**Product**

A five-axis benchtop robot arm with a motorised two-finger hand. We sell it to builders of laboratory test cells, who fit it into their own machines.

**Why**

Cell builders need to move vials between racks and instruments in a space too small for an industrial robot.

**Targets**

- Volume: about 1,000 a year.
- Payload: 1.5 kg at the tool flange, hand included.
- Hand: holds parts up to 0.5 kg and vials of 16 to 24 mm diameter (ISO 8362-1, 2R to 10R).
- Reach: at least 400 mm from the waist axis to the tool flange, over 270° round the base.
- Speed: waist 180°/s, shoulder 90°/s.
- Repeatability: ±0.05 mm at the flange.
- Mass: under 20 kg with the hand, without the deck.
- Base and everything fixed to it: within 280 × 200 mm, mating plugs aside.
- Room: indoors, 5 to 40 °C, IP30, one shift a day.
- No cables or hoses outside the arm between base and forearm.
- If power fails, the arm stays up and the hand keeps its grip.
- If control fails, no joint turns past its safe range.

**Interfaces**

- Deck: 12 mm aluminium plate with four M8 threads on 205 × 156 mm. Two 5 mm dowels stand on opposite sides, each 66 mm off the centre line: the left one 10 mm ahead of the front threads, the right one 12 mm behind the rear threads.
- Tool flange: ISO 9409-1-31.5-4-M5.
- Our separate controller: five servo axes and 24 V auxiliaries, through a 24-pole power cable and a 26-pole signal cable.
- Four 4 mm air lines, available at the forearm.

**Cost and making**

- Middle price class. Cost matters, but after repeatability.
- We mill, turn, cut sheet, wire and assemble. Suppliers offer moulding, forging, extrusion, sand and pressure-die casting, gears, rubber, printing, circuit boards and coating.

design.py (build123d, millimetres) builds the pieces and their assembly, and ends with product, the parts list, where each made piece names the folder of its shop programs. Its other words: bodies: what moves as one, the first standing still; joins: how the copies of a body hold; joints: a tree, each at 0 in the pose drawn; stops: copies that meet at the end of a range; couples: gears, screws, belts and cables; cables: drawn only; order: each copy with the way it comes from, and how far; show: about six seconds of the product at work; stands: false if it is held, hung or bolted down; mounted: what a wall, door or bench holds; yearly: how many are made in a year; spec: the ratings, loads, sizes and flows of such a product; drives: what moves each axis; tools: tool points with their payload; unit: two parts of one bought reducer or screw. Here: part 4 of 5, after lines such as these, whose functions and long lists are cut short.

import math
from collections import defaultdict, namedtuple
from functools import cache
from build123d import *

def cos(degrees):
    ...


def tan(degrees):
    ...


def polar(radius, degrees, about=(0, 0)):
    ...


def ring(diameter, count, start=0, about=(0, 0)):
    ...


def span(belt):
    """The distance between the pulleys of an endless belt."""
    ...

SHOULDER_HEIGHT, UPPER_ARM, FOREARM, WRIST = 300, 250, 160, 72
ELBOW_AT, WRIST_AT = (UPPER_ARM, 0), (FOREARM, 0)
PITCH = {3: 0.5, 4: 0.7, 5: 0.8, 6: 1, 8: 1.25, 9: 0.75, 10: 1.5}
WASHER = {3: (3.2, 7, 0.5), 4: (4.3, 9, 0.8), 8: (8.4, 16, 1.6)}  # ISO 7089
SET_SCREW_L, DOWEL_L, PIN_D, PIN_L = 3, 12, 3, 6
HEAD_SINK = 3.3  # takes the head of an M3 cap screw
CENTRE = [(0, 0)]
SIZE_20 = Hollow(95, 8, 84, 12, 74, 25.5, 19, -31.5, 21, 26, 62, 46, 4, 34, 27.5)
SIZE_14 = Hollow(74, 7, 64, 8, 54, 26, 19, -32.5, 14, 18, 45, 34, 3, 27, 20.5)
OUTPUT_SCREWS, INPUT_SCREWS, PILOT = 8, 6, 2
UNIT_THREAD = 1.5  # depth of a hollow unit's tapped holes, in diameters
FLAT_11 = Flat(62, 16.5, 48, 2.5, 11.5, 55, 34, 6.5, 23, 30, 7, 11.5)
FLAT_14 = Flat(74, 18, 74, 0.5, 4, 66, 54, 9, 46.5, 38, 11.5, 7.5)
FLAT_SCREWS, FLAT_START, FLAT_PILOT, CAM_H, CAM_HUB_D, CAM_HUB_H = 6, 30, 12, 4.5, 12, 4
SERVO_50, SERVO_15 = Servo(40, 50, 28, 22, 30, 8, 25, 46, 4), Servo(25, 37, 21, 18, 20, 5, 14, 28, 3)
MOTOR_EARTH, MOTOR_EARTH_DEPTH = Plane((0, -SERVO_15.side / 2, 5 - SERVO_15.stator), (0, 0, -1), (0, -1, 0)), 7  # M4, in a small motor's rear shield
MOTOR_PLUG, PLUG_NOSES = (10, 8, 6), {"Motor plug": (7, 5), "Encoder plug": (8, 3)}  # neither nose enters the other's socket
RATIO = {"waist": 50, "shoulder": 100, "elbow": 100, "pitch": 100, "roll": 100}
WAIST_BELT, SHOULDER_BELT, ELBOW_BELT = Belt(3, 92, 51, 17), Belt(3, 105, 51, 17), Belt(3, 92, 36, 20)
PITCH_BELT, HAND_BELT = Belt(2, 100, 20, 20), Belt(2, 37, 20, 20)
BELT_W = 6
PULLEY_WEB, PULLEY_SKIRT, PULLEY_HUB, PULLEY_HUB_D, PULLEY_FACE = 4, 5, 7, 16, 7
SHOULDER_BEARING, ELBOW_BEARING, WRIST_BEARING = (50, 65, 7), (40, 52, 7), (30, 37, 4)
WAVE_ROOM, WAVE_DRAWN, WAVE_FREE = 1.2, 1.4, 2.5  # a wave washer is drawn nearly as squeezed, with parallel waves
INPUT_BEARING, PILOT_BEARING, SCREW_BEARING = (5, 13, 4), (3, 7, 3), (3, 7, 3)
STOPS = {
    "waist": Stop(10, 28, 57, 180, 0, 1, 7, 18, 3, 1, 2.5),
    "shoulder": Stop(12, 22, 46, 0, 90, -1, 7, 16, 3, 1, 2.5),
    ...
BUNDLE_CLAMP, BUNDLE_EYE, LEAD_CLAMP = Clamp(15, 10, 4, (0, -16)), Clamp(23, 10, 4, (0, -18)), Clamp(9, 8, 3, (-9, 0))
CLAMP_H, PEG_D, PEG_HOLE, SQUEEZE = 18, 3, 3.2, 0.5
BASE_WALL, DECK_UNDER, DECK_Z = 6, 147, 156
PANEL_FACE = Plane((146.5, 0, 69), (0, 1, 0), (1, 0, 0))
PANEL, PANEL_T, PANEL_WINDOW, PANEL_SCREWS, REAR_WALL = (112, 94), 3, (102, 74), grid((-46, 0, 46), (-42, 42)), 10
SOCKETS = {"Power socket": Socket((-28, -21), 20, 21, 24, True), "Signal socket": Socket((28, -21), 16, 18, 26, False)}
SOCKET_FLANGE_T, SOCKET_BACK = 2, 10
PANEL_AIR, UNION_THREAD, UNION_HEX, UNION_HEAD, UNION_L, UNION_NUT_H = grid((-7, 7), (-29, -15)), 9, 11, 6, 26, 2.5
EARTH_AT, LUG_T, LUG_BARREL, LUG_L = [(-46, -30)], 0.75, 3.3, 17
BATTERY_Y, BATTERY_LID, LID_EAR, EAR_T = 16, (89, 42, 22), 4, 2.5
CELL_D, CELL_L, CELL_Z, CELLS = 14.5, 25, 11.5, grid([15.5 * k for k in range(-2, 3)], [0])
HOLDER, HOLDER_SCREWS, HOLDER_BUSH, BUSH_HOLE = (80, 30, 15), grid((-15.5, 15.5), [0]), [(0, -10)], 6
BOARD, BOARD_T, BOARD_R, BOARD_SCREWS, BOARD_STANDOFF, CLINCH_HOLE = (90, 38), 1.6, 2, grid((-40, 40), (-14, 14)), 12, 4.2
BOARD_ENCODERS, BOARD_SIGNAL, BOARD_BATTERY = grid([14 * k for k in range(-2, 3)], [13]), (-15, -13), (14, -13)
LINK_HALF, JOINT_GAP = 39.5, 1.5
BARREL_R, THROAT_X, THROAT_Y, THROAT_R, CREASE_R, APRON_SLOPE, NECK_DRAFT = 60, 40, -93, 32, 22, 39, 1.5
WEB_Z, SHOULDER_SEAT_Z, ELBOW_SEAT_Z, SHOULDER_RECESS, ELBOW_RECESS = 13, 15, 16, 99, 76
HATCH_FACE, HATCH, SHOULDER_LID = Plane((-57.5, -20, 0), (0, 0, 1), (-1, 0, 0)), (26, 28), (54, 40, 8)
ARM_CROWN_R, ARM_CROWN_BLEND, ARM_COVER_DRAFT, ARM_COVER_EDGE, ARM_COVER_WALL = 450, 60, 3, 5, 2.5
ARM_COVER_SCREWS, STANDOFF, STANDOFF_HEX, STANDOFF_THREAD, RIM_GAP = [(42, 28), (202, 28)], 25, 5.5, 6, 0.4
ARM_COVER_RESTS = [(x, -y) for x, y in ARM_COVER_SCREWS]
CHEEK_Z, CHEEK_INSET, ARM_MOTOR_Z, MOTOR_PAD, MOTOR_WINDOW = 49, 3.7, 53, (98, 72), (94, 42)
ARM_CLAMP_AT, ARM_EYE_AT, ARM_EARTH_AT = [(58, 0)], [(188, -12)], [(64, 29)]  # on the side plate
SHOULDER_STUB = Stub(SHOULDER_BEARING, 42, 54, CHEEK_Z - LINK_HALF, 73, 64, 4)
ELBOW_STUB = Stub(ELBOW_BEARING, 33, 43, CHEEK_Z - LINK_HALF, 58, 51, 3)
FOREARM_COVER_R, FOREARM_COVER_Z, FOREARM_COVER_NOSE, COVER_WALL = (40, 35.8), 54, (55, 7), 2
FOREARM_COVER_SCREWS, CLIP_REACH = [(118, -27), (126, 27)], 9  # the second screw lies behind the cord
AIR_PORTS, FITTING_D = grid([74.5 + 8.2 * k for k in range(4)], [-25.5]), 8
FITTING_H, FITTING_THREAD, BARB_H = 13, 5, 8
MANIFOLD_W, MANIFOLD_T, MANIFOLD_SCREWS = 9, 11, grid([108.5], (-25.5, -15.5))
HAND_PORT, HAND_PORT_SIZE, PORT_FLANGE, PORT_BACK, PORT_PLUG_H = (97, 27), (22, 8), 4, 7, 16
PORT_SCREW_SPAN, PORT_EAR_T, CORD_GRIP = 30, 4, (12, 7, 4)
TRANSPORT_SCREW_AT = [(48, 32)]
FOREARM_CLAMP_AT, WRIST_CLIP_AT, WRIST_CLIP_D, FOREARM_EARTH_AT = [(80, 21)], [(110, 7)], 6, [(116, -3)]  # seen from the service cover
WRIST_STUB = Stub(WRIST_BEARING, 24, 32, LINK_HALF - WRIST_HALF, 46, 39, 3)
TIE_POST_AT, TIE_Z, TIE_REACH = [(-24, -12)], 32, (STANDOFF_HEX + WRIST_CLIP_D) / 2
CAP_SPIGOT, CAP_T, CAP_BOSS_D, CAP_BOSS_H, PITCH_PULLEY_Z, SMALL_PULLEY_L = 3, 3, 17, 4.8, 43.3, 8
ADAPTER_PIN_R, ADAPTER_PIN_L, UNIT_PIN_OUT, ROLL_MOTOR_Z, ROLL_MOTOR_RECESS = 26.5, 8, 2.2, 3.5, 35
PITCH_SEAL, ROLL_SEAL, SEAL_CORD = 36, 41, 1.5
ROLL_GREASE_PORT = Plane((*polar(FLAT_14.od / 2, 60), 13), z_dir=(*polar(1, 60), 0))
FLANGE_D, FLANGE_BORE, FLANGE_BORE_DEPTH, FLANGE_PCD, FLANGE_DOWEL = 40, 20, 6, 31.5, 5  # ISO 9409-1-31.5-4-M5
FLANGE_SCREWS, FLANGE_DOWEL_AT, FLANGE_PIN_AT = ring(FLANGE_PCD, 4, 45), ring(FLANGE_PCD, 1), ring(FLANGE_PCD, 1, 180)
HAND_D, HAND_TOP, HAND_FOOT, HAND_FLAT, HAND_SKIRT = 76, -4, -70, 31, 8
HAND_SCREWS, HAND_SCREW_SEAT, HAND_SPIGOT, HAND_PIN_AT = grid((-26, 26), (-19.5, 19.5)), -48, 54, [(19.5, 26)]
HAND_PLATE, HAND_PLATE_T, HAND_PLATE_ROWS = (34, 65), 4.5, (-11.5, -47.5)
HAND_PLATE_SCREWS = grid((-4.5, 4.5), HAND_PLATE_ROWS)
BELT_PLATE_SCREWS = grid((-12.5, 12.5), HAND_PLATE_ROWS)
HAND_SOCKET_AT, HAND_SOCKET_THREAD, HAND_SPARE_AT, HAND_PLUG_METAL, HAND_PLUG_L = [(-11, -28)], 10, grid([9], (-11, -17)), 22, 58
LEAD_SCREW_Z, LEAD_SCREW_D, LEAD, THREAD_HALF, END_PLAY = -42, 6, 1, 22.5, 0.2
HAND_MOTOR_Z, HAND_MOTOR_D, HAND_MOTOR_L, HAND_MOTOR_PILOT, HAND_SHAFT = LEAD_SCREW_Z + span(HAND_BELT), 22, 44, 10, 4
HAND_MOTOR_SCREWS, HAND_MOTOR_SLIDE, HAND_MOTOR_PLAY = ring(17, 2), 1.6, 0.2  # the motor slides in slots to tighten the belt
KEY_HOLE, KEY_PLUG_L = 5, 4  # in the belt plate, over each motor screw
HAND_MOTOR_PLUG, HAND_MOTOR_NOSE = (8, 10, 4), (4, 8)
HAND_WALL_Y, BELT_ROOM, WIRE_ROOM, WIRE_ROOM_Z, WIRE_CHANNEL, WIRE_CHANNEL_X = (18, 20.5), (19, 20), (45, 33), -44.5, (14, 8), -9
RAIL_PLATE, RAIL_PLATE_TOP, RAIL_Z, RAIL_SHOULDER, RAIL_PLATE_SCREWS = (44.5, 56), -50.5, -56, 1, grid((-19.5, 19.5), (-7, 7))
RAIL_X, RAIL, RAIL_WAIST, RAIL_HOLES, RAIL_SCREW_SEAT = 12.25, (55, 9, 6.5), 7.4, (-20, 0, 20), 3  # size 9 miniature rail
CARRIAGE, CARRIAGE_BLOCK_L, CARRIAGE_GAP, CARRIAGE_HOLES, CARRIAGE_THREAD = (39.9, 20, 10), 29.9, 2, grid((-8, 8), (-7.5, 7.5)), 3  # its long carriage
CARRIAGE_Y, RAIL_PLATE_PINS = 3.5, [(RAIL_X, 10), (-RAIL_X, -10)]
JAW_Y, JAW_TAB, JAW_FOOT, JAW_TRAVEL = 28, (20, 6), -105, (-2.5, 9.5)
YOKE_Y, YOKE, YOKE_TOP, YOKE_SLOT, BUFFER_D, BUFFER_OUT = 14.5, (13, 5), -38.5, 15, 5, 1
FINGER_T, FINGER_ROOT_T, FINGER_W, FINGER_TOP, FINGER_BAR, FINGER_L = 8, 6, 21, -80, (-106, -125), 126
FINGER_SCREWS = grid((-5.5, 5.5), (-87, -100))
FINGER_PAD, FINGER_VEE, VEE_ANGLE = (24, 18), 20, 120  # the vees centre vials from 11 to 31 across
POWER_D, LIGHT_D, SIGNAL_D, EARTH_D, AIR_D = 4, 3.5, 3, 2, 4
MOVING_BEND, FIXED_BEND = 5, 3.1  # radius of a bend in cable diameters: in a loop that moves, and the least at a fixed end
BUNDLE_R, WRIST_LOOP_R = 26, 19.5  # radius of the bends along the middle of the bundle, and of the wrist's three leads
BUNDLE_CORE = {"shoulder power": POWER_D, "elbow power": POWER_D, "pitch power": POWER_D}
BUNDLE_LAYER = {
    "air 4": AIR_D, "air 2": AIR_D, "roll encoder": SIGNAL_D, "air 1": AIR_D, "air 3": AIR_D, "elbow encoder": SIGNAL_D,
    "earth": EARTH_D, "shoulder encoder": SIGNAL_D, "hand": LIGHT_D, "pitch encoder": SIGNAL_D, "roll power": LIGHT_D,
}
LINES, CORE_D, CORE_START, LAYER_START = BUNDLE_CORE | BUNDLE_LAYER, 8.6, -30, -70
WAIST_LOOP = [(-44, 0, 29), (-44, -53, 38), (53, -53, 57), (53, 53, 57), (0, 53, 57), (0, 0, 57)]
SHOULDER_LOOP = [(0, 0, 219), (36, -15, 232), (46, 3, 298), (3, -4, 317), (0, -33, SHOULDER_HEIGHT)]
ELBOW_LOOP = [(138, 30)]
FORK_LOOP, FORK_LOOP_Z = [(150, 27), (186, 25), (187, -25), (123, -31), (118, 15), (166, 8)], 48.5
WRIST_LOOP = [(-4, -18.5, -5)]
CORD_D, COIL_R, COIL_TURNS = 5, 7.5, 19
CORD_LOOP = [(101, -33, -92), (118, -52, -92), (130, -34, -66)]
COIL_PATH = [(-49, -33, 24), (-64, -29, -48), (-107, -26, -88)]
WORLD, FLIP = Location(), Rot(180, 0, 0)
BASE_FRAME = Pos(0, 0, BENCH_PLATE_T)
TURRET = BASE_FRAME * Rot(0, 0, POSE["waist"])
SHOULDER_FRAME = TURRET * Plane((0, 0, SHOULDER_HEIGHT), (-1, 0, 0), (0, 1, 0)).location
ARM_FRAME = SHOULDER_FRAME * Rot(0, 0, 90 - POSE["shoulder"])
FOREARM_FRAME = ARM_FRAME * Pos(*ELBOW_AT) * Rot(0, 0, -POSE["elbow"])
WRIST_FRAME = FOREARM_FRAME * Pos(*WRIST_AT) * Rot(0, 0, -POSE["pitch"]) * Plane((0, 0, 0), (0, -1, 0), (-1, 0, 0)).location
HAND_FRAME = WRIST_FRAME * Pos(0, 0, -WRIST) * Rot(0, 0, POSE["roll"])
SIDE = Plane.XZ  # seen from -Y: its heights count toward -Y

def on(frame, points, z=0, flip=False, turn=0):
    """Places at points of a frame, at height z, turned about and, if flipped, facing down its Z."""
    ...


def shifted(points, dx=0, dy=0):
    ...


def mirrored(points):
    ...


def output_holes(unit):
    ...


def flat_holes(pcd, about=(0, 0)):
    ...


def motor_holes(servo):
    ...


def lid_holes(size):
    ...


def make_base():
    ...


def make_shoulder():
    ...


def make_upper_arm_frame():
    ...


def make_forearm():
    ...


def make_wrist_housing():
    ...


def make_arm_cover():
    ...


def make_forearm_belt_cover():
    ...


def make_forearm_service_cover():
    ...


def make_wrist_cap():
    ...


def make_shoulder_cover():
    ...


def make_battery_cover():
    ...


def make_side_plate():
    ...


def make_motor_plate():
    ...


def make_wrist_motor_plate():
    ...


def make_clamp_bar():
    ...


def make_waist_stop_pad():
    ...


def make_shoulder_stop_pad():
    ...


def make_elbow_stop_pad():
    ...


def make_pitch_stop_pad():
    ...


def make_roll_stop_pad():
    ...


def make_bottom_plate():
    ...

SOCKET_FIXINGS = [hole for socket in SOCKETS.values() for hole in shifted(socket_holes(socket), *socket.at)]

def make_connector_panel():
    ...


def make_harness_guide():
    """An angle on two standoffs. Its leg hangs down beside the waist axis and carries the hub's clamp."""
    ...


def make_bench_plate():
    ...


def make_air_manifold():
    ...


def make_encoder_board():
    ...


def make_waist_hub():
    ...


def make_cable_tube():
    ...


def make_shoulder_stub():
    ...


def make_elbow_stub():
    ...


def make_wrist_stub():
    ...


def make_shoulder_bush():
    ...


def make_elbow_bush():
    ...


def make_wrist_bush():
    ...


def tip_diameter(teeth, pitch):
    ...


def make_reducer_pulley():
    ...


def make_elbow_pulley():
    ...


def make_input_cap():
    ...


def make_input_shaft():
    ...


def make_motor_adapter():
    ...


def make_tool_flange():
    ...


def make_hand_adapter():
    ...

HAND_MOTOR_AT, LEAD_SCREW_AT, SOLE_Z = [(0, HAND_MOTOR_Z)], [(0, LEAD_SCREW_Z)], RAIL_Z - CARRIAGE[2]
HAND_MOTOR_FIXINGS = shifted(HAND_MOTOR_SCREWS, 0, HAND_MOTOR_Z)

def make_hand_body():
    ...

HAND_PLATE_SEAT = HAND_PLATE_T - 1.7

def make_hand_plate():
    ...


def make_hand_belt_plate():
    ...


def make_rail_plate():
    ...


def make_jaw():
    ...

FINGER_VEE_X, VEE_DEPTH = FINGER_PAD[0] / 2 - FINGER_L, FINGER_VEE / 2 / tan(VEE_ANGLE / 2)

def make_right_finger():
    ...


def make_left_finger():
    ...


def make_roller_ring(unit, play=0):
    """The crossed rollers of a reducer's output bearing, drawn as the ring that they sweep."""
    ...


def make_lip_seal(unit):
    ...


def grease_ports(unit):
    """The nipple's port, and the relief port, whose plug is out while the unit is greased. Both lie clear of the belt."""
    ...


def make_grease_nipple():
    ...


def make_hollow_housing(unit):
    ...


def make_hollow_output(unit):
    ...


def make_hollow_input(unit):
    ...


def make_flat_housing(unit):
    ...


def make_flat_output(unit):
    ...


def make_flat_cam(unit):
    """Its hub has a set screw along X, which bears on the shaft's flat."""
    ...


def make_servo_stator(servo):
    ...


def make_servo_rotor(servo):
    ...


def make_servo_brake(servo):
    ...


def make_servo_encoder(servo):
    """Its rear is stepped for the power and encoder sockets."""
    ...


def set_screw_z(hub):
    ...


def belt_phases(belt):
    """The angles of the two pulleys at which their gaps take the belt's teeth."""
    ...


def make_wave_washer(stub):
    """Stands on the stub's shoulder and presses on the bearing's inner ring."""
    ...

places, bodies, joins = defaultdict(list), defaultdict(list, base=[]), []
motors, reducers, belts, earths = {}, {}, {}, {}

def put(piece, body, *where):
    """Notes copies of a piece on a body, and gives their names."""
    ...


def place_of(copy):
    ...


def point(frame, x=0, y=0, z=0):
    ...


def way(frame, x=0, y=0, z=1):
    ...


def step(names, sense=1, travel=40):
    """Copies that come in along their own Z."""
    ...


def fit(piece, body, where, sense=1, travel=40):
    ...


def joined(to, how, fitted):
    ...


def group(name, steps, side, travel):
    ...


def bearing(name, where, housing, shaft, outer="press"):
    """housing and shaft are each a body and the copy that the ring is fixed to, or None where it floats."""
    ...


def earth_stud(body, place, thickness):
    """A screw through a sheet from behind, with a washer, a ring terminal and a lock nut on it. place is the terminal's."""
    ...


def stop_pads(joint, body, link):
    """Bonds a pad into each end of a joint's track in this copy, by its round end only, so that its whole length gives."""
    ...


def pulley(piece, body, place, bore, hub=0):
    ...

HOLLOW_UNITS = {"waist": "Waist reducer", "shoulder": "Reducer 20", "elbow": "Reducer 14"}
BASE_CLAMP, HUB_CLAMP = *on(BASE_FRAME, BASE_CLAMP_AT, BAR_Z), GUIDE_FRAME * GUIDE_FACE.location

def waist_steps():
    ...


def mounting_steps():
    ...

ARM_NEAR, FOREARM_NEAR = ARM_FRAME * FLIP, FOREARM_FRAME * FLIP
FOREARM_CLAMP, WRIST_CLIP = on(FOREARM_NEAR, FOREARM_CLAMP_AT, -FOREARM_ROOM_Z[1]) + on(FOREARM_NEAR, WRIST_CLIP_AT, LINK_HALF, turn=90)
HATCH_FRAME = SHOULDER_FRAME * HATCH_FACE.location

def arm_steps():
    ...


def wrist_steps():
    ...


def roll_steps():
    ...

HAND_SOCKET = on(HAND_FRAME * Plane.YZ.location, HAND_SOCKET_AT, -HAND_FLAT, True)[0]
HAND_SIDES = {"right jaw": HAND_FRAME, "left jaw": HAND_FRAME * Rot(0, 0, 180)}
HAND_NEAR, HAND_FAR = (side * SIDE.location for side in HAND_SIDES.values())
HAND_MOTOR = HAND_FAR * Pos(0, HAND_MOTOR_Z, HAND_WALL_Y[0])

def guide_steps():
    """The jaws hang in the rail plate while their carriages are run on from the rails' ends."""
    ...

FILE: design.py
def hand_steps():
    axis, wheel = HAND_FAR * Pos(0, LEAD_SCREW_Z) * Rot(0, 0, 90), Pos(0, 0, THREAD_HALF)
    screw_turn, motor_turn = (Rot(0, 0, 180 + a) for a in belt_phases(HAND_BELT))
    motors["grip"] = put("Hand motor", "hand", HAND_MOTOR) + put("Hand motor shaft", "grip rotor", HAND_MOTOR * Rot(0, 0, 90) * motor_turn)
    screw = put("Lead screw", "grip input", axis * screw_turn)
    screw += [put("Lead nut", body, *on(side * SIDE.location, LEAD_SCREW_AT, -YOKE_Y))[0] for body, side in HAND_SIDES.items()]
    slide = [step(screw), *pulley("Screw pulley", "grip input", axis * screw_turn * wheel, HAND_SHAFT)]
    driver = pulley("Hand motor pulley", "grip rotor", axis * Pos(span(HAND_BELT), 0) * motor_turn * wheel, HAND_SHAFT)
    belts["grip"] = driver[0]["put"] + slide[1]["put"] + put("Hand belt", "hand", axis * wheel * Pos(0, 0, (SMALL_PULLEY_L - BELT_W) / 2))
    # In the open the endless belt is hung over the screw's pulley. It goes in with the screw, onto the end of the motor's pulley.
    slide.append({"put": belts["grip"][2:], "in_place": "wound"})
    hand = [
        fit("Hand body", "hand", [HAND_FRAME]),
        fit("Hand socket", "hand", [HAND_SOCKET]),  # screwed in while its lead hangs free
        step(motors["grip"], -1, 70),
        fit("Button screw M3x6", "hand", on(HAND_MOTOR, HAND_MOTOR_SCREWS, HAND_WALL_Y[1] - HAND_WALL_Y[0])),
        joined("Hand motor-1", "press", fit("Hand motor plug", "hand", on(HAND_MOTOR, CENTRE, -HAND_MOTOR_L), -1, 15)),
        *driver,
        *group("lead screw", slide, way(HAND_FAR), 70),
        *group("jaw guides", guide_steps(), way(HAND_FRAME, z=-1), 40),
        fit("Cap screw M3x12", "hand", on(HAND_FRAME, RAIL_PLATE_SCREWS, WIRE_ROOM_Z), travel=60),
    ]
    for name, side, screws in (("Hand plate", HAND_NEAR, HAND_PLATE_SCREWS), ("Hand belt plate", HAND_FAR, BELT_PLATE_SCREWS)):
        lid = [fit(name, "hand", on(side, CENTRE, HAND_FLAT)), bearing("Screw bearing", on(side, LEAD_SCREW_AT, HAND_FLAT), ("hand", f"{name}-1"), ("grip input", None), "glue")]
        hand += [*group(name.lower(), lid, way(side), 20), fit("Button screw M3x8", "hand", on(side, screws, HAND_FLAT + HAND_PLATE_SEAT))]
    # With the screw in both bearings, the motor is slid and locked by a key through the belt plate, whose holes are then plugged.
    hand.append(fit("Key hole plug", "hand", on(HAND_FAR, HAND_MOTOR_FIXINGS, HAND_FLAT + HAND_PLATE_T)))
    adapter = [
        fit("Hand adapter", "hand", [HAND_FRAME]),
        joined("Hand adapter-1", "press", fit("Pin", "hand", on(HAND_FRAME, HAND_PIN_AT, HAND_TOP - PIN_L / 2), -1)),
        stop_pads("roll", "hand", "Hand adapter-1"),
    ]
    tabs = {body: side * SIDE.location * Pos(0, 0, -JAW_Y) for body, side in HAND_SIDES.items()}
    return [
        *group("hand adapter", adapter, way(HAND_FRAME, z=-1), 40),
        fit("Cap screw M5x12", "hand", on(HAND_FRAME, FLANGE_SCREWS, HAND_TOP - PILOT, True)),
        *group("hand", hand, way(HAND_FRAME, z=-1), 40),
        fit("Cap screw M4x50", "hand", on(HAND_FRAME, HAND_SCREWS, HAND_SCREW_SEAT, True), travel=80),
        *(fit(f"{body.split()[0].capitalize()} finger", body, [tab], -1) for body, tab in tabs.items()),
        *(fit("Cap screw M3x8", body, on(tab, FINGER_SCREWS, HEAD_SINK - FINGER_ROOT_T, True)) for body, tab in tabs.items()),
        fit("Button screw M3x6", "hand", on(HAND_FRAME * Plane.YZ.location, HAND_SPARE_AT[:1], -HAND_FLAT, True)),
        joined("Hand socket-1", "press", fit("Hand plug", "hand", [HAND_SOCKET])),
        fit("Hand plug boot", "hand", [HAND_SOCKET]),
    ]


PANEL_FRAME = BASE_FRAME * PANEL_FACE.location
BATTERY_FRAME, PANEL_EARTH = PANEL_FRAME * Pos(0, BATTERY_Y, PANEL_T), on(PANEL_FRAME, EARTH_AT, -WASHER[4][2], True, 90)[0]
BOARD_FRAME = BATTERY_FRAME * Pos(0, 0, -BOARD_STANDOFF) * Rot(0, 180, 0)


def panel_steps():
    panel = [
        fit("Connector panel", "base", [PANEL_FRAME]),
        joined("Connector panel-1", "press", fit("Board standoff", "base", on(BATTERY_FRAME, BOARD_SCREWS, 0, True), -1)),  # self-clinching
        *earth_stud("base", PANEL_EARTH, PANEL_T),
        fit("Bulkhead union", "base", on(PANEL_FRAME, PANEL_AIR), -1),
        fit("Bulkhead nut", "base", on(PANEL_FRAME, PANEL_AIR, PANEL_T)),
        fit("Encoder board", "base", [BOARD_FRAME]),
        fit("Button screw M3x6", "base", on(BOARD_FRAME, BOARD_SCREWS, BOARD_T)),
        *(fit(name, "base", on(PANEL_FRAME, [socket.at], PANEL_T)) for name, socket in SOCKETS.items()),
        fit("Button screw M3x6", "base", on(PANEL_FRAME, SOCKET_FIXINGS, PANEL_T + SOCKET_FLANGE_T)),
        fit("Battery holder", "base", [BATTERY_FRAME]),
        fit("Button screw M3x6", "base", on(BATTERY_FRAME, HOLDER_SCREWS, 2)),
    ]
    cells = put("Backup cell", "base", *on(BATTERY_FRAME * SIDE.location, shifted(CELLS, 0, CELL_Z), -CELL_L / 2))
    return [
        *group("panel", panel, way(PANEL_FRAME), 40),
        fit("Button screw M4x8", "base", on(PANEL_FRAME, PANEL_SCREWS, PANEL_T)),
        joined("Battery holder-1", "snap", {"put": cells, "from": way(PANEL_FRAME), "travel": 20}),
        fit("Battery cover", "base", [BATTERY_FRAME]),
        fit("Button screw M3x6", "base", on(BATTERY_FRAME, lid_holes(BATTERY_LID), EAR_T)),
    ]


SERVICE_FACE = FOREARM_NEAR * Pos(0, 0, FOREARM_COVER_Z)


def cover_steps():
    steps = []
    for side in (ARM_FRAME, ARM_NEAR):
        steps += [
            fit("Cover standoff", "upper arm", on(side, ARM_COVER_SCREWS + ARM_COVER_RESTS, CHEEK_Z)),
            fit("Arm cover", "upper arm", [side], travel=60),
            fit("Button screw M3x6", "upper arm", on(side, ARM_COVER_SCREWS, CHEEK_Z + STANDOFF + ARM_COVER_WALL)),
        ]
    (clip, plain), cheek = on(SERVICE_FACE, FOREARM_COVER_SCREWS), FOREARM_NEAR * Pos(0, 0, LINK_HALF)
    manifold = [
        fit("Air manifold", "forearm", [cheek]),
        *(fit("Tube barb", "forearm", [port]) for port in on(cheek, AIR_PORTS, 0, True)),
        *(fit("Air fitting", "forearm", [port]) for port in on(cheek, AIR_PORTS, MANIFOLD_T)),
    ]
    (port,) = on(SERVICE_FACE, [HAND_PORT])
    service = [
        fit("Forearm service cover", "forearm", [FOREARM_NEAR]),
        fit("Forearm socket", "forearm", [port], -1),
        fit("Button screw M3x6", "forearm", on(port, ring(PORT_SCREW_SPAN, 2))),
    ]
    return steps + [
        fit("Shoulder cover", "shoulder", [HATCH_FRAME]),
        fit("Button screw M3x8", "shoulder", on(HATCH_FRAME, lid_holes(SHOULDER_LID), EAR_T)),
        fit("Button screw M3x6", "shoulder", on(SHOULDER_FRAME * Plane.YZ.location, CENTRE, BARREL_R - 1), travel=15),
        fit("Set screw", "forearm", on(FOREARM_FRAME, TRANSPORT_SCREW_AT, -LINK_HALF, True)),
        fit("Forearm belt cover", "forearm", [FOREARM_FRAME]),
        fit("Button screw M3x20", "forearm", on(FOREARM_FRAME, FOREARM_COVER_SCREWS, FOREARM_COVER_Z)),
        *group("manifold", manifold, way(cheek), 40),
        fit("Cap screw M3x12", "forearm", on(cheek, MANIFOLD_SCREWS, MANIFOLD_T - HEAD_SINK)),
        *group("service cover", service, way(cheek), 40),
        fit("Cord clip", "forearm", [clip]),
        fit("Button screw M3x20", "forearm", [clip * Pos(0, 0, 1), plain]),
        joined("Forearm socket-1", "press", fit("Forearm plug", "forearm", [port])),
    ]


# Screws and set screws without a lock nut go in with thread locker, which is not drawn
# The bundle is threaded through the cable tube and shut in the hub's clamp before the shoulder goes on, and waits outside the hatch.
# It is led on after the panel is fitted, before the bottom plate and the covers. Its leads go through with bare contacts, and get their
# plug housings and ring terminals afterwards; the roll motor goes in with its earth lead on, and all else lies behind covers that are still off.
# The wrist cap lifts off only with the wrist pitched 90 degrees; it is listed early, and goes on for good once the wrist is wired
order = waist_steps() + arm_steps() + wrist_steps() + roll_steps() + panel_steps() + mounting_steps() + cover_steps() + hand_steps()

# ---- Harness


Corner = namedtuple("Corner", "body spot bend")  # the bend's radius is in cable diameters
Lane = namedtuple("Lane", "waist shoulder arm elbow")
ORANGE, GREEN, GREY, YELLOW, RED, BLUE = (f"{colour} plastic" for colour in ("orange", "green", "grey", "yellow", "red", "blue"))


def cable(d, finish, corners):
    """A cable along straight runs between corners, with every corner rounded."""
    runs = [b.spot - a.spot for a, b in zip(corners, corners[1:])]
    wants = [0, *(corner.bend * d * tan(a.get_angle(b) / 2) for corner, a, b in zip(corners[1:], runs, runs[1:])), 0]
    room = [min(1, 0.99 * run.length / (a + b + 1e-9)) for run, a, b in zip(runs, wants, wants[1:])]
    through = [[corners[0].body, corners[0].spot, runs[0].normalized()]]
    for k, (body, spot, _) in enumerate(corners[1:-1], 1):
        before, after, reach = runs[k - 1].normalized(), runs[k].normalized(), wants[k] * min(room[k - 1 : k + 1])
        through += [[body, spot - before * reach, before], [body, spot + after * reach, after]] if reach > 0.5 else [[body, spot, after]]
    return {"d": d, "finish": finish, "through": through + [[corners[-1].body, corners[-1].spot, runs[-1].normalized()]]}


def along(body, frame, *points, bend=MOVING_BEND):
    return [Corner(body, point(frame, *p), bend) for p in points]


def packed(lines, across, start=0):
    """The places of lines that lie side by side round the inside of a circle, from this angle on."""
    shares, spots = {line: LINES[line] / (across - LINES[line]) for line in lines}, {}
    for line, share in shares.items():
        sweep = 360 * share / sum(shares.values())
        spots[line] = polar((across - LINES[line]) / 2, start + sweep / 2)
        start += sweep
    return spots


def beside(middle, radius, offset, d):
    """A line's way beside the middle of a bundle, whose bends have this radius, starting at this offset from it."""
    runs, corners = [(b.spot - a.spot).normalized() for a, b in zip(middle, middle[1:])], []
    for corner, before, after in zip(middle, [runs[0], *runs], [*runs, runs[-1]]):
        lean, turn = offset.dot(after) / (1 + before.dot(after)), before.get_angle(after)
        inward = lean / tan(turn / 2) if turn > 1 else 0
        corners.append(Corner(corner.body, corner.spot + offset - before * lean, (radius - inward) / d))
        offset -= (before + after) * lean
    return corners


def through_ring(at, z, *stations):
    return [(at[0][0] + ahead, at[0][1], z) for ahead in stations]


IN_BUNDLE = packed(BUNDLE_CORE, CORE_D, CORE_START) | packed(BUNDLE_LAYER, BUNDLE_CLAMP.bore + SQUEEZE, LAYER_START)
IN_FOREARM = packed(["earth", "roll encoder", "roll power", "pitch encoder", "hand", "pitch power"], LEAD_CLAMP.bore + SQUEEZE, 60)
IN_WRIST = packed(["roll power", "roll encoder", "earth"], WRIST_CLIP_D + SQUEEZE, 165)

# The harness is clamped on every link and laid untwisted at the middle of each range. Its lines are rated to 360 degrees a metre,
# so each is free for more than 417 mm at the waist, 250 at the shoulder, 320 at the elbow and 250 at the wrist.
BUNDLE_Z, FOREARM_BUNDLE_Z = CHEEK_Z + CLAMP_H, WEB_Z - CLAMP_H
TRUNK = Lane(
    along("base", BASE_CLAMP, (17, 0, CLAMP_H)) + along("base", BASE_FRAME, *WAIST_LOOP),
    along("shoulder", TURRET, *SHOULDER_LOOP),
    along("upper arm", ARM_NEAR, (0, 0, BUNDLE_Z), *through_ring(ARM_CLAMP_AT, BUNDLE_Z, 12)),
    along("upper arm", ARM_NEAR, *through_ring(ELBOW_LOOP, BUNDLE_Z, 0), *through_ring(ARM_EYE_AT, BUNDLE_Z, -10, 10), (*ELBOW_AT, BUNDLE_Z))
    + along("forearm", FOREARM_FRAME, (0, 0, FOREARM_BUNDLE_Z), (38, 0, FOREARM_BUNDLE_Z)),
)


def lane(line, side):
    """One line's way in the bundle, from this side of the waist motor to the forearm. It crosses each joint along the axis."""
    past_motor = along("base", BASE_CLAMP, *((x, side * 35, CLAMP_H) for x in (73, 55)))
    corners = beside(past_motor + sum(TRUNK, []), BUNDLE_R, Vector(0, *IN_BUNDLE[line]), LINES[line])
    rest = iter(corners[len(past_motor):])
    run = Lane(*([next(rest) for _ in part] for part in TRUNK))
    return run._replace(waist=corners[: len(past_motor)] + run.waist)


def from_socket(name, pin):
    x, y = polar(SOCKETS[name].hole / 4 + 0.5, 72 * pin, SOCKETS[name].at)
    return along("base", PANEL_FRAME, (x, y, -SOCKET_BACK), (x, y, -SOCKET_BACK - 14))


def from_board(at, rise=16):
    return along("base", BOARD_FRAME, (*at, BOARD_T), (*at, BOARD_T + rise))


def to_lug(body, rise=16, name=None):
    return along(body, earths[name or body], (LUG_L + 7, 0, rise), (LUG_L + 7, 0, LUG_BARREL / 2), (LUG_L - 6, 0, LUG_BARREL / 2), bend=FIXED_BEND)


def to_plug(body, plug, *points, rise=17):
    """Ends a lead on the back of a motor's plug, or, by way of these points, on its side."""
    ends = [*points, (MOTOR_PLUG[0] / 2, 0, -MOTOR_PLUG[2] / 2)] if points else [(0, 0, -MOTOR_PLUG[2] - rise), (0, 0, -MOTOR_PLUG[2])]
    return along(body, place_of(plug), *ends, bend=FIXED_BEND)


def past_lead_clamp(line, x, rise=0):
    """Through a line's place in the forearm's clamp, on to x, and from there toward the service cover."""
    (at, _), (y, z) = FOREARM_CLAMP_AT[0], IN_FOREARM[line]
    beyond = [(x - at, y, CLAMP_H + z + up) for up in sorted({0, rise})]
    return along("forearm", FOREARM_CLAMP, (-13, y, CLAMP_H + z)) + along("forearm", FOREARM_CLAMP, *beyond, bend=FIXED_BEND)


def wrist_loop(line):
    """From the clip on the fork's cheek, once round the pitch axis under the cover, through the bush, and up to the tie on the wrist's post."""
    clip, ((x, y),) = shifted(WRIST_CLIP_AT, 0, CLIP_REACH), shifted(TIE_POST_AT, TIE_REACH)
    middle = along("forearm", FOREARM_NEAR, *through_ring(clip, LINK_HALF + 1 + WRIST_CLIP_D / 2, -18.5 - IN_WRIST[line][1], 8), *((*p, FORK_LOOP_Z) for p in FORK_LOOP))
    middle += along("wrist", WRIST_FRAME, *WRIST_LOOP, (x, y, TIE_Z - 9), (x, y, TIE_Z + 14))
    first, *free, last = beside(middle, WRIST_LOOP_R, way(FOREARM_NEAR, 0, *IN_WRIST[line]), LINES[line])
    return [first._replace(bend=FIXED_BEND), *free, last._replace(bend=FIXED_BEND)]


def harness():
    cables = []
    for k, joint in enumerate(("shoulder", "elbow", "pitch", "roll")):
        past_motor = along("base", BASE_FRAME, (116, 34 + 3 * k, 72 - 3 * k))
        starts = from_socket("Power socket", k + 1), from_board(BOARD_ENCODERS[k]) + past_motor
        for line, side, colour, start, plug in zip((f"{joint} power", f"{joint} encoder"), (-1, 1), (ORANGE, GREEN), starts, motors[joint][2:]):
            run = lane(line, side)
            if joint == "pitch":
                end = run.elbow + past_lead_clamp(line, 97, 20) + to_plug("forearm", plug, (18, 0, -MOTOR_PLUG[2] / 2))
            elif joint == "roll":
                end = run.elbow + past_lead_clamp(line, 96 - 1.5 * side) + wrist_loop(line) + to_plug("wrist", plug, rise=33)
            else:
                end = to_plug("upper arm", plug)
            cables.append(cable(LINES[line], colour, start + run.waist + run.shoulder + run.arm + end))
    for start, plug, d, colour in zip((from_socket("Power socket", 0), from_board(BOARD_ENCODERS[4])), motors["waist"][2:], (POWER_D, SIGNAL_D), (ORANGE, GREEN)):
        cables.append(cable(d, colour, start + to_plug("base", plug, (22, 0, -MOTOR_PLUG[2] / 2))))
    for k, ((x, y), (u, v)) in enumerate(zip(PANEL_AIR[::-1], mirrored(AIR_PORTS))):
        line = f"air {k + 1}"
        start = along("base", PANEL_FRAME, (x, y, -UNION_HEAD), (x, y, x / 2 - 24), (36 + IN_BUNDLE[line][0], y - 6, x / 2 - 38))
        end = along("forearm", FOREARM_FRAME, *[(62, v, 4.5 * k - 18)] * (k > 0), (u, v, 4.5 * k - 18), (u, v, BARB_H - LINK_HALF))
        cables.append(cable(AIR_D, BLUE, start + sum(lane(line, 1), []) + end))
    to_port = past_lead_clamp("hand", HAND_PORT[0] + 2) + along("forearm", SERVICE_FACE, (HAND_PORT[0] + 2, HAND_PORT[1], -PORT_BACK))
    round_board = along("base", BATTERY_FRAME, (*HOLDER_BUSH[0], -PANEL_T - 0.5), (-4, -18, -7), (-10, -23, -10), (-14, -23, -26))
    return cables + [
        cable(LIGHT_D, GREY, from_socket("Signal socket", 0) + sum(lane("hand", 1), []) + to_port),
        cable(4, GREY, from_socket("Signal socket", 3) + from_board(BOARD_SIGNAL, 14)[::-1]),
        cable(1.5, RED, round_board + from_board(BOARD_BATTERY, 12)[::-1]),
        *(cable(EARTH_D, YELLOW, corners) for corners in earth_chain(lane("earth", -1))),
        hand_motor_lead(),
    ]


def earth_chain(run):
    """The protective earth goes from link to link, and on to the roll motor's case; each ring terminal takes the lead that comes and the one that goes on."""
    inlet = along("base", PANEL_FRAME, *((*SOCKETS["Power socket"].at, -SOCKET_BACK - out) for out in (0, 7)))
    hatch = along("shoulder", earths["shoulder"], (LUG_L + 18, 0, -13), bend=FIXED_BEND) + to_lug("shoulder")[1:]
    barrel = along("shoulder", TURRET, (34, -18, 340), (-28, -18, 340), (-28, -18, SHOULDER_HEIGHT))
    to_clip = along("forearm", FOREARM_NEAR, (92, 16, 43), bend=FIXED_BEND) + wrist_loop("earth")[1:]
    to_motor = along("wrist", earths["roll motor"], (LUG_L + 26, 0, 10), bend=FIXED_BEND) + to_lug("wrist", name="roll motor")[1:]
    return [
        inlet + to_lug("base"),
        to_lug("base", 20)[::-1] + run.waist + run.shoulder[:2] + hatch,
        hatch[::-1] + barrel + run.shoulder[-1:] + run.arm + to_lug("upper arm"),
        to_lug("upper arm", 24)[::-1] + run.elbow + past_lead_clamp("earth", 95) + along("forearm", FOREARM_NEAR, (94, 10, 42), bend=FIXED_BEND) + to_lug("forearm")[1:],
        to_lug("forearm")[:0:-1] + to_clip + to_lug("wrist", 30),
        to_lug("wrist")[::-1] + to_motor,
    ]

def hand_motor_lead():
    """From the socket in a slack loop beside the motor, and along the wire channel to the plug behind it."""
    (y, z), x, rear = HAND_SOCKET_AT[0], -14, HAND_WALL_Y[0] - HAND_MOTOR_L - HAND_MOTOR_PLUG[2] / 2
    loop = [(8 - HAND_FLAT, y, z), (x, y, z), (x, 8, z), (x, 8, z + 13), (x, -8, z + 13), (x, -16, HAND_MOTOR_Z)]
    return cable(2, RED, along("hand", HAND_FRAME, *loop, (x, rear, HAND_MOTOR_Z), (-HAND_MOTOR_PLUG[0] / 2, rear, HAND_MOTOR_Z), bend=FIXED_BEND))


def coiled_cord():
    (x, y), high = shifted(mirrored(FOREARM_COVER_SCREWS), CLIP_REACH)[0], -FOREARM_COVER_Z - CORD_D / 2 - 1
    a, b, c = (point(WRIST_FRAME, *p) for p in COIL_PATH)
    coil, count = [], 4 * COIL_TURNS
    for k in range(count + 1):
        t = k / count
        centre, ahead = a * (1 - t) ** 2 + b * (2 * t * (1 - t)) + c * t**2, ((b - a) * (1 - t) + (c - b) * t).normalized()
        out = ahead.cross(way(WRIST_FRAME, 0, -1, 0)).normalized().rotate(Axis((0, 0, 0), ahead), 90 * k)
        coil.append(["forearm" if t < 0.3 else "wrist" if t < 0.8 else "hand", centre + out * COIL_R, (ahead.cross(out) + ahead * 0.15).normalized()])
    plug = along("forearm", SERVICE_FACE, (*HAND_PORT, PORT_PLUG_H + CORD_GRIP[2]))
    loop = cable(CORD_D, "black rubber", plug + along("forearm", FOREARM_FRAME, *CORD_LOOP, (x, y - 16, high), (x, y + 16, high)) + along("forearm", WORLD, coil[0][1]))
    return {**loop, "through": loop["through"][:-1] + coil + [["hand", point(HAND_SOCKET, z=HAND_PLUG_L), way(HAND_SOCKET, z=-1)]]}


# ---- The list of pieces

IVORY_PAINT, IVORY_PLASTIC = "#dcdcd0 paint", "#dcdcd2 plastic"
UNION = "miniature push-in pneumatic bulkhead union M9 x 0.75 with nut, 4 mm tube, 10 bar"
GEAR_MOTOR = "coreless planetary gear motor 22 mm with two-channel encoder, 24 V, 600 rpm, 0.06 N m"
PROFILE_RAIL = f"profile rail and carriage miniature 9, long, {RAIL[0]} long, 2.55 kN"
ALLOY, CASTING, STEEL, SHEET = "aluminium 6061-T6", "aluminium A356", "steel C45", "steel DC01"


def made(material, finish, *names):
    return {name: {"folder": name.lower().replace(" ", "_"), "material": material, "finish": finish} for name in names}


def bought(name, material, finish, grams, threads=(), **more):
    return {"bought": name, "material": material, "finish": finish, "grams": grams, **({"threads": threads} if threads else {}), **more}


def threads(d, z0, z1, at=CENTRE, male=False):
    return [{"male": male, "d": d, "pitch": PITCH[d], "from": [x, y, z0], "to": [x, y, z1]} for x, y in at]


def hollow_pieces(joint, unit, rating, grams):
    piece = HOLLOW_UNITS[joint]
    name = f"closed hollow-shaft strain wave gearbox with piloted crossed roller output, grease and relief ports and input lip seal, {RATIO[joint]} to 1, {rating}, bore {unit.bore}"
    return {
        f"{piece} housing": bought(name, "alloy steel", "grey steel", grams[0], threads(3, -unit.depth, 5 - unit.depth, grease_ports(unit))),
        f"{piece} roller ring": bought(name, "bearing steel", "ground steel", grams[3]),
        f"{piece} lip seal": bought(name, "rubber NBR", "black rubber", grams[4]),
        f"{piece} output": bought(name, "bearing steel", "bright steel", grams[1], threads(unit.out_screw, unit.out_z, unit.out_z - UNIT_THREAD * unit.out_screw, output_holes(unit))),
        f"{piece} input": bought(name, "alloy steel", "bright steel", grams[2], threads(3, unit.in_z, unit.in_z + UNIT_THREAD * 3, ring(unit.in_pcd, INPUT_SCREWS))),
    }


def side_thread(d, face, depth):
    return [{"male": False, "d": d, "pitch": PITCH[d], "from": face.origin, "to": face.offset(-depth).origin}]


def set_screw_thread(bore, outside, z):
    return [{"male": False, "d": 3, "pitch": PITCH[3], "from": [bore / 2, 0, z], "to": [outside / 2, 0, z]}]


def flat_pieces(piece, joint, size, unit, rated, grams, port=()):
    name = f"strain wave reducer, flat unit {size} with crossed roller output bearing and set-screw hub, {RATIO[joint]} to 1, {rated} N m"
    return {
        f"{piece} housing": bought(name, "alloy steel", "bright steel", grams[0], port),
        f"{piece} roller ring": bought(name, "bearing steel", "ground steel", grams[3]),
        f"{piece} output": bought(name, "bearing steel", "bright steel", grams[1], threads(3, 0, 6, flat_holes(unit.out_pcd))),
        f"{piece} wave generator": bought(name, "bearing steel", "bright steel", grams[2], set_screw_thread(SERVO_15.shaft, CAM_HUB_D, unit.hub_z + CAM_HUB_H / 2)),
    }


def servo_pieces(size, servo, torque, grams):
    name = f"AC servo motor {size}, {servo.side} square, {torque} N m at 3000 rpm, 4500 rpm at most, with shaft seal, absolute encoder and optional 24 V spring brake"
    earth = side_thread(4, MOTOR_EARTH, MOTOR_EARTH_DEPTH) if servo is SERVO_15 else []
    return {
        f"Servo stator {size}": bought(name, "aluminium", "black paint", grams[0], threads(servo.screw, 0, -2 * servo.screw, motor_holes(servo)) + earth),
        f"Servo rotor {size}": bought(name, "steel", "bright steel", grams[1]),
        f"Servo brake {size}": bought(name, "steel", "grey steel", grams[2]),
        f"Servo encoder {size}": bought(name, "PBT", "#8c1c18 plastic", grams[3]),
    }


def pulley_entry(teeth, pitch, bore, hub, grams, flanged=True):
    thread = set_screw_thread(bore, PULLEY_HUB_D if hub else tip_diameter(teeth, pitch), set_screw_z(hub))
    without = ", no hub" * (not hub) + ", no flanges" * (not flanged)
    return bought(f"timing pulley {'HTD 3M' if pitch == 3 else 'GT2'}, {teeth} teeth, {BELT_W} mm belt, bore {bore}{without}", "aluminium 6061", "aluminium", grams, thread)


def belt_entry(belt, grams):
    return bought(f"timing belt round-tooth {belt.pitch} mm, {BELT_W} wide, endless, {belt.pitch * belt.teeth} long, {belt.teeth} teeth", "rubber", "black rubber", grams, flexible=True)


def bearing_pieces(piece, number, size, grams):
    name = f"sealed ball bearing {number}, {size[0]} x {size[1]} x {size[2]}"
    return {f"{piece} {side} ring": bought(name, "bearing steel", "ground steel", share * grams) for side, share in (("outer", 0.65), ("inner", 0.35))}


pieces = {
    **made(CASTING, IVORY_PAINT, "Base", "Shoulder", "Upper arm frame", "Forearm", "Wrist housing"),
    **made("ABS", IVORY_PLASTIC, "Arm cover", "Forearm belt cover", "Forearm service cover", "Wrist cap", "Shoulder cover", "Battery cover"),
    **made(ALLOY, IVORY_PAINT, "Side plate"),
    **made(SHEET, "zinc steel", "Motor plate", "Wrist motor plate", "Bottom plate", "Connector panel", "Harness guide", "Clamp bar"),
    **made(ALLOY, "aluminium", "Bench plate", "Waist hub", "Reducer pulley", "Elbow pulley", "Input cap", "Air manifold", "Left finger", "Right finger"),
    **made(STEEL, "blackened steel", "Shoulder stub", "Elbow stub", "Wrist stub", "Input shaft", "Tool flange"),
    **made("acetal (POM)", "white plastic", "Cable tube", "Shoulder bush", "Elbow bush", "Wrist bush"),
    **made(ALLOY, "black anodised", "Motor adapter", "Hand adapter", "Hand body", "Hand plate", "Hand belt plate", "Rail plate", "Jaw"),
    **made("rubber NBR", "black rubber", *(f"{joint.capitalize()} stop pad" for joint in STOPS)),  # 90 Shore A
    **made("FR4", "green", "Encoder board"),
    **hollow_pieces("waist", SIZE_20, "size 20, 25 N m rated, 56 peak, drag 0.15 N m at most", (885, 306, 120, 12, 3)),
    **hollow_pieces("shoulder", SIZE_20, "size 20, 40 N m rated, 82 peak, drag 0.15 N m at most", (885, 306, 120, 12, 3)),
    **hollow_pieces("elbow", SIZE_14, "size 14, high-torque type, 10 N m rated, 36 peak", (457, 157, 85, 9, 2)),
    **flat_pieces("Reducer 11", "pitch", 11, FLAT_11, 5, (132, 50, 23, 3)),
    **flat_pieces("Roll reducer", "roll", 14, FLAT_14, 5.4, (210, 110, 28, 5), side_thread(3, ROLL_GREASE_PORT, 6)),
    **servo_pieces("50 W", SERVO_50, 0.16, (300, 100, 250, 50)),
    **servo_pieces("15 W", SERVO_15, 0.048, (100, 25, 70, 15)),
    "Motor plug": bought("keyed latching motor plug, 6 poles, 250 V 3 A", "PA6", "white plastic", 1),
    "Encoder plug": bought("keyed latching signal plug, 6 poles, 50 V 1 A", "PA6", "black plastic", 1),
    "Hand motor plug": bought("keyed low-profile plug, 6 poles, 50 V 1 A", "PA6", "white plastic", 0.6),
    "Motor pulley 17T": pulley_entry(SHOULDER_BELT.driver, 3, SERVO_50.shaft, PULLEY_HUB, 6.5),
    "Motor pulley 20T": pulley_entry(ELBOW_BELT.driver, 3, SERVO_50.shaft, PULLEY_HUB, 8),
    "Small pulley": pulley_entry(PITCH_BELT.driver, 2, SERVO_15.shaft, 0, 2),
    "Screw pulley": pulley_entry(HAND_BELT.driven, 2, HAND_SHAFT, 0, 2),
    "Input pulley": pulley_entry(PITCH_BELT.driven, 2, SERVO_15.shaft, 0, 1.8, flanged=False),
    "Hand motor pulley": pulley_entry(HAND_BELT.driver, 2, HAND_SHAFT, 0, 1.9, flanged=False),
    "Waist belt": belt_entry(WAIST_BELT, 4),
    "Shoulder belt": belt_entry(SHOULDER_BELT, 4),
    "Elbow belt": belt_entry(ELBOW_BELT, 4),
    "Pitch belt": belt_entry(PITCH_BELT, 1.5),
    "Hand belt": belt_entry(HAND_BELT, 0.6),
    **bearing_pieces("Shoulder bearing", "6810 C3", SHOULDER_BEARING, 52),
    **bearing_pieces("Elbow bearing", "6808 C3", ELBOW_BEARING, 34),
    **bearing_pieces("Wrist bearing", 6706, WRIST_BEARING, 8),
    **bearing_pieces("Input bearing", "695 2RS", INPUT_BEARING, 2.4),  # its lips keep the pitch reducer's grease off the belt
    **{f"{name} bearing {side} ring": {"bought": f"BEARING {number}"} for name, number in (("Pilot", 683), ("Screw", 683)) for side in ("outer", "inner")},
    "Pitch O-ring": {"bought": f"ORING {PITCH_SEAL}x{SEAL_CORD}"},
    "Roll O-ring": {"bought": f"ORING {ROLL_SEAL}x{SEAL_CORD}"},
    "Cover standoff": bought(f"male-female hexagon standoff M3 x {STANDOFF} + {STANDOFF_THREAD}, {STANDOFF_HEX} across flats, brass", "brass", "nickel", 5.6,
                             threads(3, 0, -STANDOFF_THREAD, male=True) + threads(3, STANDOFF, STANDOFF - STANDOFF_THREAD)),
    "Earth lug": bought("crimp ring terminal M4, red, 0.5-1.5 mm2", "copper, tinned", "tin", 0.56),
    "Earth lug sleeve": bought("crimp ring terminal M4, red, 0.5-1.5 mm2", "PVC", "red plastic", 0.08),
    "Harness clamp": bought(f"padded stand-off harness clamp {BUNDLE_CLAMP.bore} mm with locating peg, M4", "PA6", "black plastic", 1.8),
    "Harness eye": bought(f"smooth stand-off cable guide ring {BUNDLE_EYE.bore} mm with locating peg, M4", "PA6", "black plastic", 2.3),
    "Lead clamp": bought(f"padded stand-off harness clamp {LEAD_CLAMP.bore} mm with locating peg, M3", "PA6", "black plastic", 1.1),
    "Wrist lead clip": bought(f"nylon P-clip {WRIST_CLIP_D} mm, M3", "PA6", "black plastic", 0.4),
    "Cable tie": bought("cable tie 2.5 x 100, nylon, 80 N", "PA6", "black plastic", 0.2, flexible=True),
    "Grease nipple": bought("miniature grease nipple M3", "steel", "zinc steel", 0.9, threads(3, 0, -4, male=True)),
    **{f"{name} wave washer": bought(f"wave spring washer for a {stub.bearing[0]} mm shaft, {WAVE_FREE} high when free", "spring steel", "blackened steel", grams, flexible=True)
       for name, stub, grams in (("Shoulder", SHOULDER_STUB, 0.7), ("Elbow", ELBOW_STUB, 0.4), ("Wrist", WRIST_STUB, 0.19))},
    "Cord clip": bought("nylon P-clip 5 mm, M3", "PA6", "#c4c8c8 plastic", 0.3),
    "Air fitting": bought("miniature push-in pneumatic fitting M5 with gasket and hexagon socket, 4 mm tube, 10 bar", "brass", "black plastic", 3, threads(5, 0, -FITTING_THREAD, male=True)),
    "Tube barb": bought("miniature barb fitting M5 with gasket, for 4 x 2.5 air tube, 10 bar", "brass", "nickel", 1.8, threads(5, 0, -FITTING_THREAD, male=True)),
    "Bulkhead union": bought(UNION, "brass", "nickel", 10, threads(UNION_THREAD, 0, UNION_L - UNION_HEAD - 2, male=True)),
    "Bulkhead nut": bought(UNION, "brass", "nickel", 0.9, threads(UNION_THREAD, 0, UNION_NUT_H)),
    "Power socket": bought("keyed circular flange socket, shell 20, 24 pins with leading earth, 250 V 5 A", "zinc", "nickel", 30),
    "Signal socket": bought("keyed circular flange socket, shell 16, 26 female contacts, 50 V 2 A", "zinc", "nickel", 22),
    "Battery holder": bought("battery holder 5 x 1/2 AA in parallel, with blocking diodes and lead", "PP", "black plastic", 14),
    "Backup cell": bought("primary cell ER14250, 3.6 V 1.2 Ah", "steel", "#5a3c8c plastic", 9),
    "Forearm socket": bought("panel socket with two M3 ears, 12 poles, 50 V 2 A", "PA6", "black plastic", 3, threads(3, -COVER_WALL, -COVER_WALL - PORT_EAR_T, ring(PORT_SCREW_SPAN, 2))),
    "Forearm plug": bought("latching cord plug, 12 poles, 50 V 2 A", "PA6", "black plastic", 5),
    "Hand socket": bought("circular push-pull socket M10 with flying lead, 6 poles, 30 V 2 A", "brass", "nickel", 6, threads(HAND_SOCKET_THREAD, 0, -8, male=True)),
    "Hand plug": bought("circular push-pull plug with boot, 6 poles, 30 V 2 A", "brass", "nickel", 16),
    "Hand plug boot": bought("circular push-pull plug with boot, 6 poles, 30 V 2 A", "PVC", "#2c2c2e plastic", 4),
    "Hand motor": bought(GEAR_MOTOR, "steel", "zinc steel", 85, threads(3, 0, -5, HAND_MOTOR_SCREWS)),
    "Hand motor shaft": bought(GEAR_MOTOR, "steel", "bright steel", 5),
    "Lead screw": bought("right- and left-hand lead screw 6 x 1 with two nuts", "stainless steel", "bright steel", 12),
    "Lead nut": bought("right- and left-hand lead screw 6 x 1 with two nuts", "bronze", "bronze", 3),
    "Jaw rail": bought(PROFILE_RAIL, "bearing steel", "ground steel", 21),
    "Jaw carriage": bought(PROFILE_RAIL, "bearing steel", "ground steel", 26, threads(3, CARRIAGE[2], CARRIAGE[2] - CARRIAGE_THREAD, CARRIAGE_HOLES)),
    "Jaw buffer": bought(f"rubber round cord {BUFFER_D} mm, 90 Shore A, cut to length", "rubber NBR", "black rubber", 0.13),
    "Board standoff": {"bought": f"STANDOFF M3x{BOARD_STANDOFF}"},
    "Dowel": {"bought": f"ISO2338 {FLANGE_DOWEL}x{DOWEL_L}"},
    "Pin": {"bought": f"ISO2338 {PIN_D}x{PIN_L}"},
    "Adapter pin": {"bought": f"ISO2338 {PIN_D}x{ADAPTER_PIN_L}"},
    "Roll stop pin": {"bought": f"ISO2338 {STOPS['roll'].d}x{STOPS['roll'].length}"},
    **{name: {"bought": f"ISO2338 {stop.d}x{stop.length}"} for name, stop in zip(("Stop pin", "Shoulder stop pin", "Elbow stop pin"), STOPS.values())},
    "Pitch stop pin": bought(f"hardened pull dowel ISO 8735, {STOPS['pitch'].d} x {STOPS['pitch'].length}", "steel", "ground steel", 3.8),
    "Set screw": {"bought": f"ISO4026 M3x{SET_SCREW_L}"},
    "Key hole plug": {"bought": f"ISO4026 M{KEY_HOLE}x{KEY_PLUG_L}"},
    "Lock nut M4": {"bought": "ISO10511 M4"},
    "Front foot bolt": {"bought": "ISO4762 M8x25", "finish": "zinc steel"},
    "Rear foot bolt": {"bought": "ISO4762 M8x30", "finish": "zinc steel"},
    **{f"Washer M{d}": {"bought": f"ISO7089 M{d}"} for d in WASHER},
    **{name: {"bought": f"ISO4762 {name.split()[-1]}", "finish": "zinc steel"} for name in places if name.startswith("Cap screw")},
    **{name: {"bought": f"ISO7380 {name.split()[-1]}", "finish": "nickel"} for name in places if name.startswith("Button screw")},
}

# ---- Joints and drives: each axis with its two links, frame, sense, and rated torque, peak torque and speed.
# Torque is motor x belt x reducer x 0.65, three times that at peak, and never more than the reducer is rated for.
# At waist and shoulder 0.48 N m reaches the reducer; less 0.15 of drag with its lip seal, and at 86% in the mesh, that leaves 14.1 and 28.3 N m.
AXES = {
    "waist": ("base", "shoulder", BASE_FRAME * Pos(0, 0, DECK_Z), 1, (14, 43, 180)),
    "shoulder": ("shoulder", "upper arm", ARM_FRAME, -1, (28.3, 82, 90)),
    "elbow": ("upper arm", "forearm", FOREARM_FRAME, -1, (10, 36, 135)),
    "pitch": ("forearm", "wrist", FOREARM_FRAME * Pos(*WRIST_AT), -1, (3.1, 9, 180)),
    "roll": ("wrist", "hand", HAND_FRAME, 1, (3.1, 9, 210)),
}
MOTOR_LINKS = {"waist": "base", "shoulder": "upper arm", "elbow": "upper arm", "pitch": "forearm", "roll": "wrist", "grip": "hand"}
VIAL_D = 16  # ISO 8362-1 2R
ON_VIAL = JAW_Y - FINGER_PAD[1] + VEE_DEPTH - VIAL_D / 2 / cos(90 - VEE_ANGLE / 2)


def spindle(name, link, copy):
    return {"name": name, "type": "hinge", "on": link, "moves": name, "at": place_of(copy).position, "axis": way(place_of(copy))}


def jaw_slide(name, body, side):
    carriage = point(HAND_FRAME, side * RAIL_X, side * CARRIAGE_Y, SOLE_Z)
    return {"name": name, "type": "slide", "on": "hand", "moves": body, "at": carriage, "axis": way(HAND_FRAME, 0, -side, 0), "range": JAW_TRAVEL}


def reach(waist, shoulder, elbow, roll, grip, seconds):
    """A move that keeps the hand upright."""
    return {"move": {"waist": waist, "shoulder": shoulder, "elbow": elbow, "pitch": -shoulder - elbow, "roll": roll, "grip": grip}, "seconds": seconds}


def copies(name, piece):
    return [place * piece for place in places[name]]


if __name__ == "__main__":
    assembly = Compound(children=[
        *copies("Base", make_base()),  # Base
        *copies("Shoulder", make_shoulder()),  # Shoulder
        *copies("Upper arm frame", make_upper_arm_frame()),  # Upper arm frame
        *copies("Forearm", make_forearm()),  # Forearm
        *copies("Wrist housing", make_wrist_housing()),  # Wrist housing
        *copies("Arm cover", make_arm_cover()),  # Arm cover
        *copies("Forearm belt cover", make_forearm_belt_cover()),  # Forearm belt cover
        *copies("Forearm service cover", make_forearm_service_cover()),  # Forearm service cover
        *copies("Wrist cap", make_wrist_cap()),  # Wrist cap
        *copies("Shoulder cover", make_shoulder_cover()),  # Shoulder cover
        *copies("Battery cover", make_battery_cover()),  # Battery cover
        *copies("Side plate", make_side_plate()),  # Side plate
        *copies("Motor plate", make_motor_plate()),  # Motor plate
        *copies("Wrist motor plate", make_wrist_motor_plate()),  # Wrist motor plate
        *copies("Bottom plate", make_bottom_plate()),  # Bottom plate
        *copies("Connector panel", make_connector_panel()),  # Connector panel
        *copies("Harness guide", make_harness_guide()),  # Harness guide
        *copies("Clamp bar", make_clamp_bar()),  # Clamp bar
        *copies("Waist stop pad", make_waist_stop_pad()),  # Waist stop pad
        *copies("Shoulder stop pad", make_shoulder_stop_pad()),  # Shoulder stop pad
        *copies("Elbow stop pad", make_elbow_stop_pad()),  # Elbow stop pad
        *copies("Pitch stop pad", make_pitch_stop_pad()),  # Pitch stop pad
        *copies("Roll stop pad", make_roll_stop_pad()),  # Roll stop pad
        *copies("Bench plate", make_bench_plate()),  # Bench plate
        *copies("Air manifold", make_air_manifold()),  # Air manifold
        *copies("Encoder board", make_encoder_board()),  # Encoder board
        *copies("Waist hub", make_waist_hub()),  # Waist hub
        *copies("Cable tube", make_cable_tube()),  # Cable tube
        *copies("Reducer pulley", make_reducer_pulley()),  # Reducer pulley
        *copies("Elbow pulley", make_elbow_pulley()),  # Elbow pulley
        *copies("Shoulder stub", make_shoulder_stub()),  # Shoulder stub
        *copies("Elbow stub", make_elbow_stub()),  # Elbow stub
        *copies("Wrist stub", make_wrist_stub()),  # Wrist stub
        *copies("Shoulder bush", make_shoulder_bush()),  # Shoulder bush
        *copies("Elbow bush", make_elbow_bush()),  # Elbow bush
        *copies("Wrist bush", make_wrist_bush()),  # Wrist bush
        *copies("Input cap", make_input_cap()),  # Input cap
        *copies("Input shaft", make_input_shaft()),  # Input shaft
        *copies("Motor adapter", make_motor_adapter()),  # Motor adapter
        *copies("Tool flange", make_tool_flange()),  # Tool flange
        *copies("Hand adapter", make_hand_adapter()),  # Hand adapter
        *copies("Hand body", make_hand_body()),  # Hand body
        *copies("Hand plate", make_hand_plate()),  # Hand plate
        *copies("Hand belt plate", make_hand_belt_plate()),  # Hand belt plate
        *copies("Rail plate", make_rail_plate()),  # Rail plate
        *copies("Jaw", make_jaw()),  # Jaw
        *copies("Left finger", make_left_finger()),  # Left finger
        *copies("Right finger", make_right_finger()),  # Right finger
        *copies("Waist reducer housing", make_hollow_housing(SIZE_20)),  # Waist reducer housing
        *copies("Waist reducer output", make_hollow_output(SIZE_20)),  # Waist reducer output
        *copies("Waist reducer input", make_hollow_input(SIZE_20)),  # Waist reducer input
        *copies("Waist reducer roller ring", make_roller_ring(SIZE_20)),  # Waist reducer roller ring
        *copies("Waist reducer lip seal", make_lip_seal(SIZE_20)),  # Waist reducer lip seal
        *copies("Reducer 20 housing", make_hollow_housing(SIZE_20)),  # Reducer 20 housing
        *copies("Reducer 20 output", make_hollow_output(SIZE_20)),  # Reducer 20 output
        *copies("Reducer 20 input", make_hollow_input(SIZE_20)),  # Reducer 20 input
        *copies("Reducer 14 housing", make_hollow_housing(SIZE_14)),  # Reducer 14 housing
        *copies("Reducer 14 output", make_hollow_output(SIZE_14)),  # Reducer 14 output
        *copies("Reducer 14 input", make_hollow_input(SIZE_14)),  # Reducer 14 input
        *copies("Reducer 11 housing", make_flat_housing(FLAT_11)),  # Reducer 11 housing
        *copies("Reducer 11 output", make_flat_output(FLAT_11)),  # Reducer 11 output
        *copies("Reducer 11 wave generator", make_flat_cam(FLAT_11)),  # Reducer 11 wave generator
        *copies("Roll reducer housing", make_flat_housing(FLAT_14)),  # Roll reducer housing
        *copies("Roll reducer output", make_flat_output(FLAT_14)),  # Roll reducer output
        *copies("Roll reducer wave generator", make_flat_cam(FLAT_14)),  # Roll reducer wave generator
        *copies("Reducer 20 roller ring", make_roller_ring(SIZE_20)),  # Reducer 20 roller ring
        *copies("Reducer 14 roller ring", make_roller_ring(SIZE_14)),  # Reducer 14 roller ring
        *copies("Reducer 11 roller ring", make_roller_ring(FLAT_11)),  # Reducer 11 roller ring
        *copies("Roll reducer roller ring", make_roller_ring(FLAT_14)),  # Roll reducer roller ring
        *copies("Reducer 20 lip seal", make_lip_seal(SIZE_20)),  # Reducer 20 lip seal
        *copies("Reducer 14 lip seal", make_lip_seal(SIZE_14)),  # Reducer 14 lip seal
        *copies("Grease nipple", make_grease_nipple()),  # Grease nipple
        *copies("Shoulder wave washer", make_wave_washer(SHOULDER_STUB)),  # Shoulder wave washer
        *copies("Elbow wave washer", make_wave_washer(ELBOW_STUB)),  # Elbow wave washer
        *copies("Wrist wave washer", make_wave_washer(WRIST_STUB)),  # Wrist wave washer
        *copies("Servo stator 50 W", make_servo_stator(SERVO_50)),  # Servo stator 50 W
        *copies("Servo rotor 50 W", make_servo_rotor(SERVO_50)),  # Servo rotor 50 W
        *copies("Servo brake 50 W", make_servo_brake(SERVO_50)),  # Servo brake 50 W
        *copies("Servo encoder 50 W", make_servo_encoder(SERVO_50)),  # Servo encoder 50 W
        *copies("Servo stator 15 W", make_servo_stator(SERVO_15)),  # Servo stator 15 W
        *copies("Servo rotor 15 W", make_servo_rotor(SERVO_15)),  # Servo rotor 15 W
        *copies("Servo brake 15 W", make_servo_brake(SERVO_15)),  # Servo brake 15 W
        *copies("Servo encoder 15 W", make_servo_encoder(SERVO_15)),  # Servo encoder 15 W
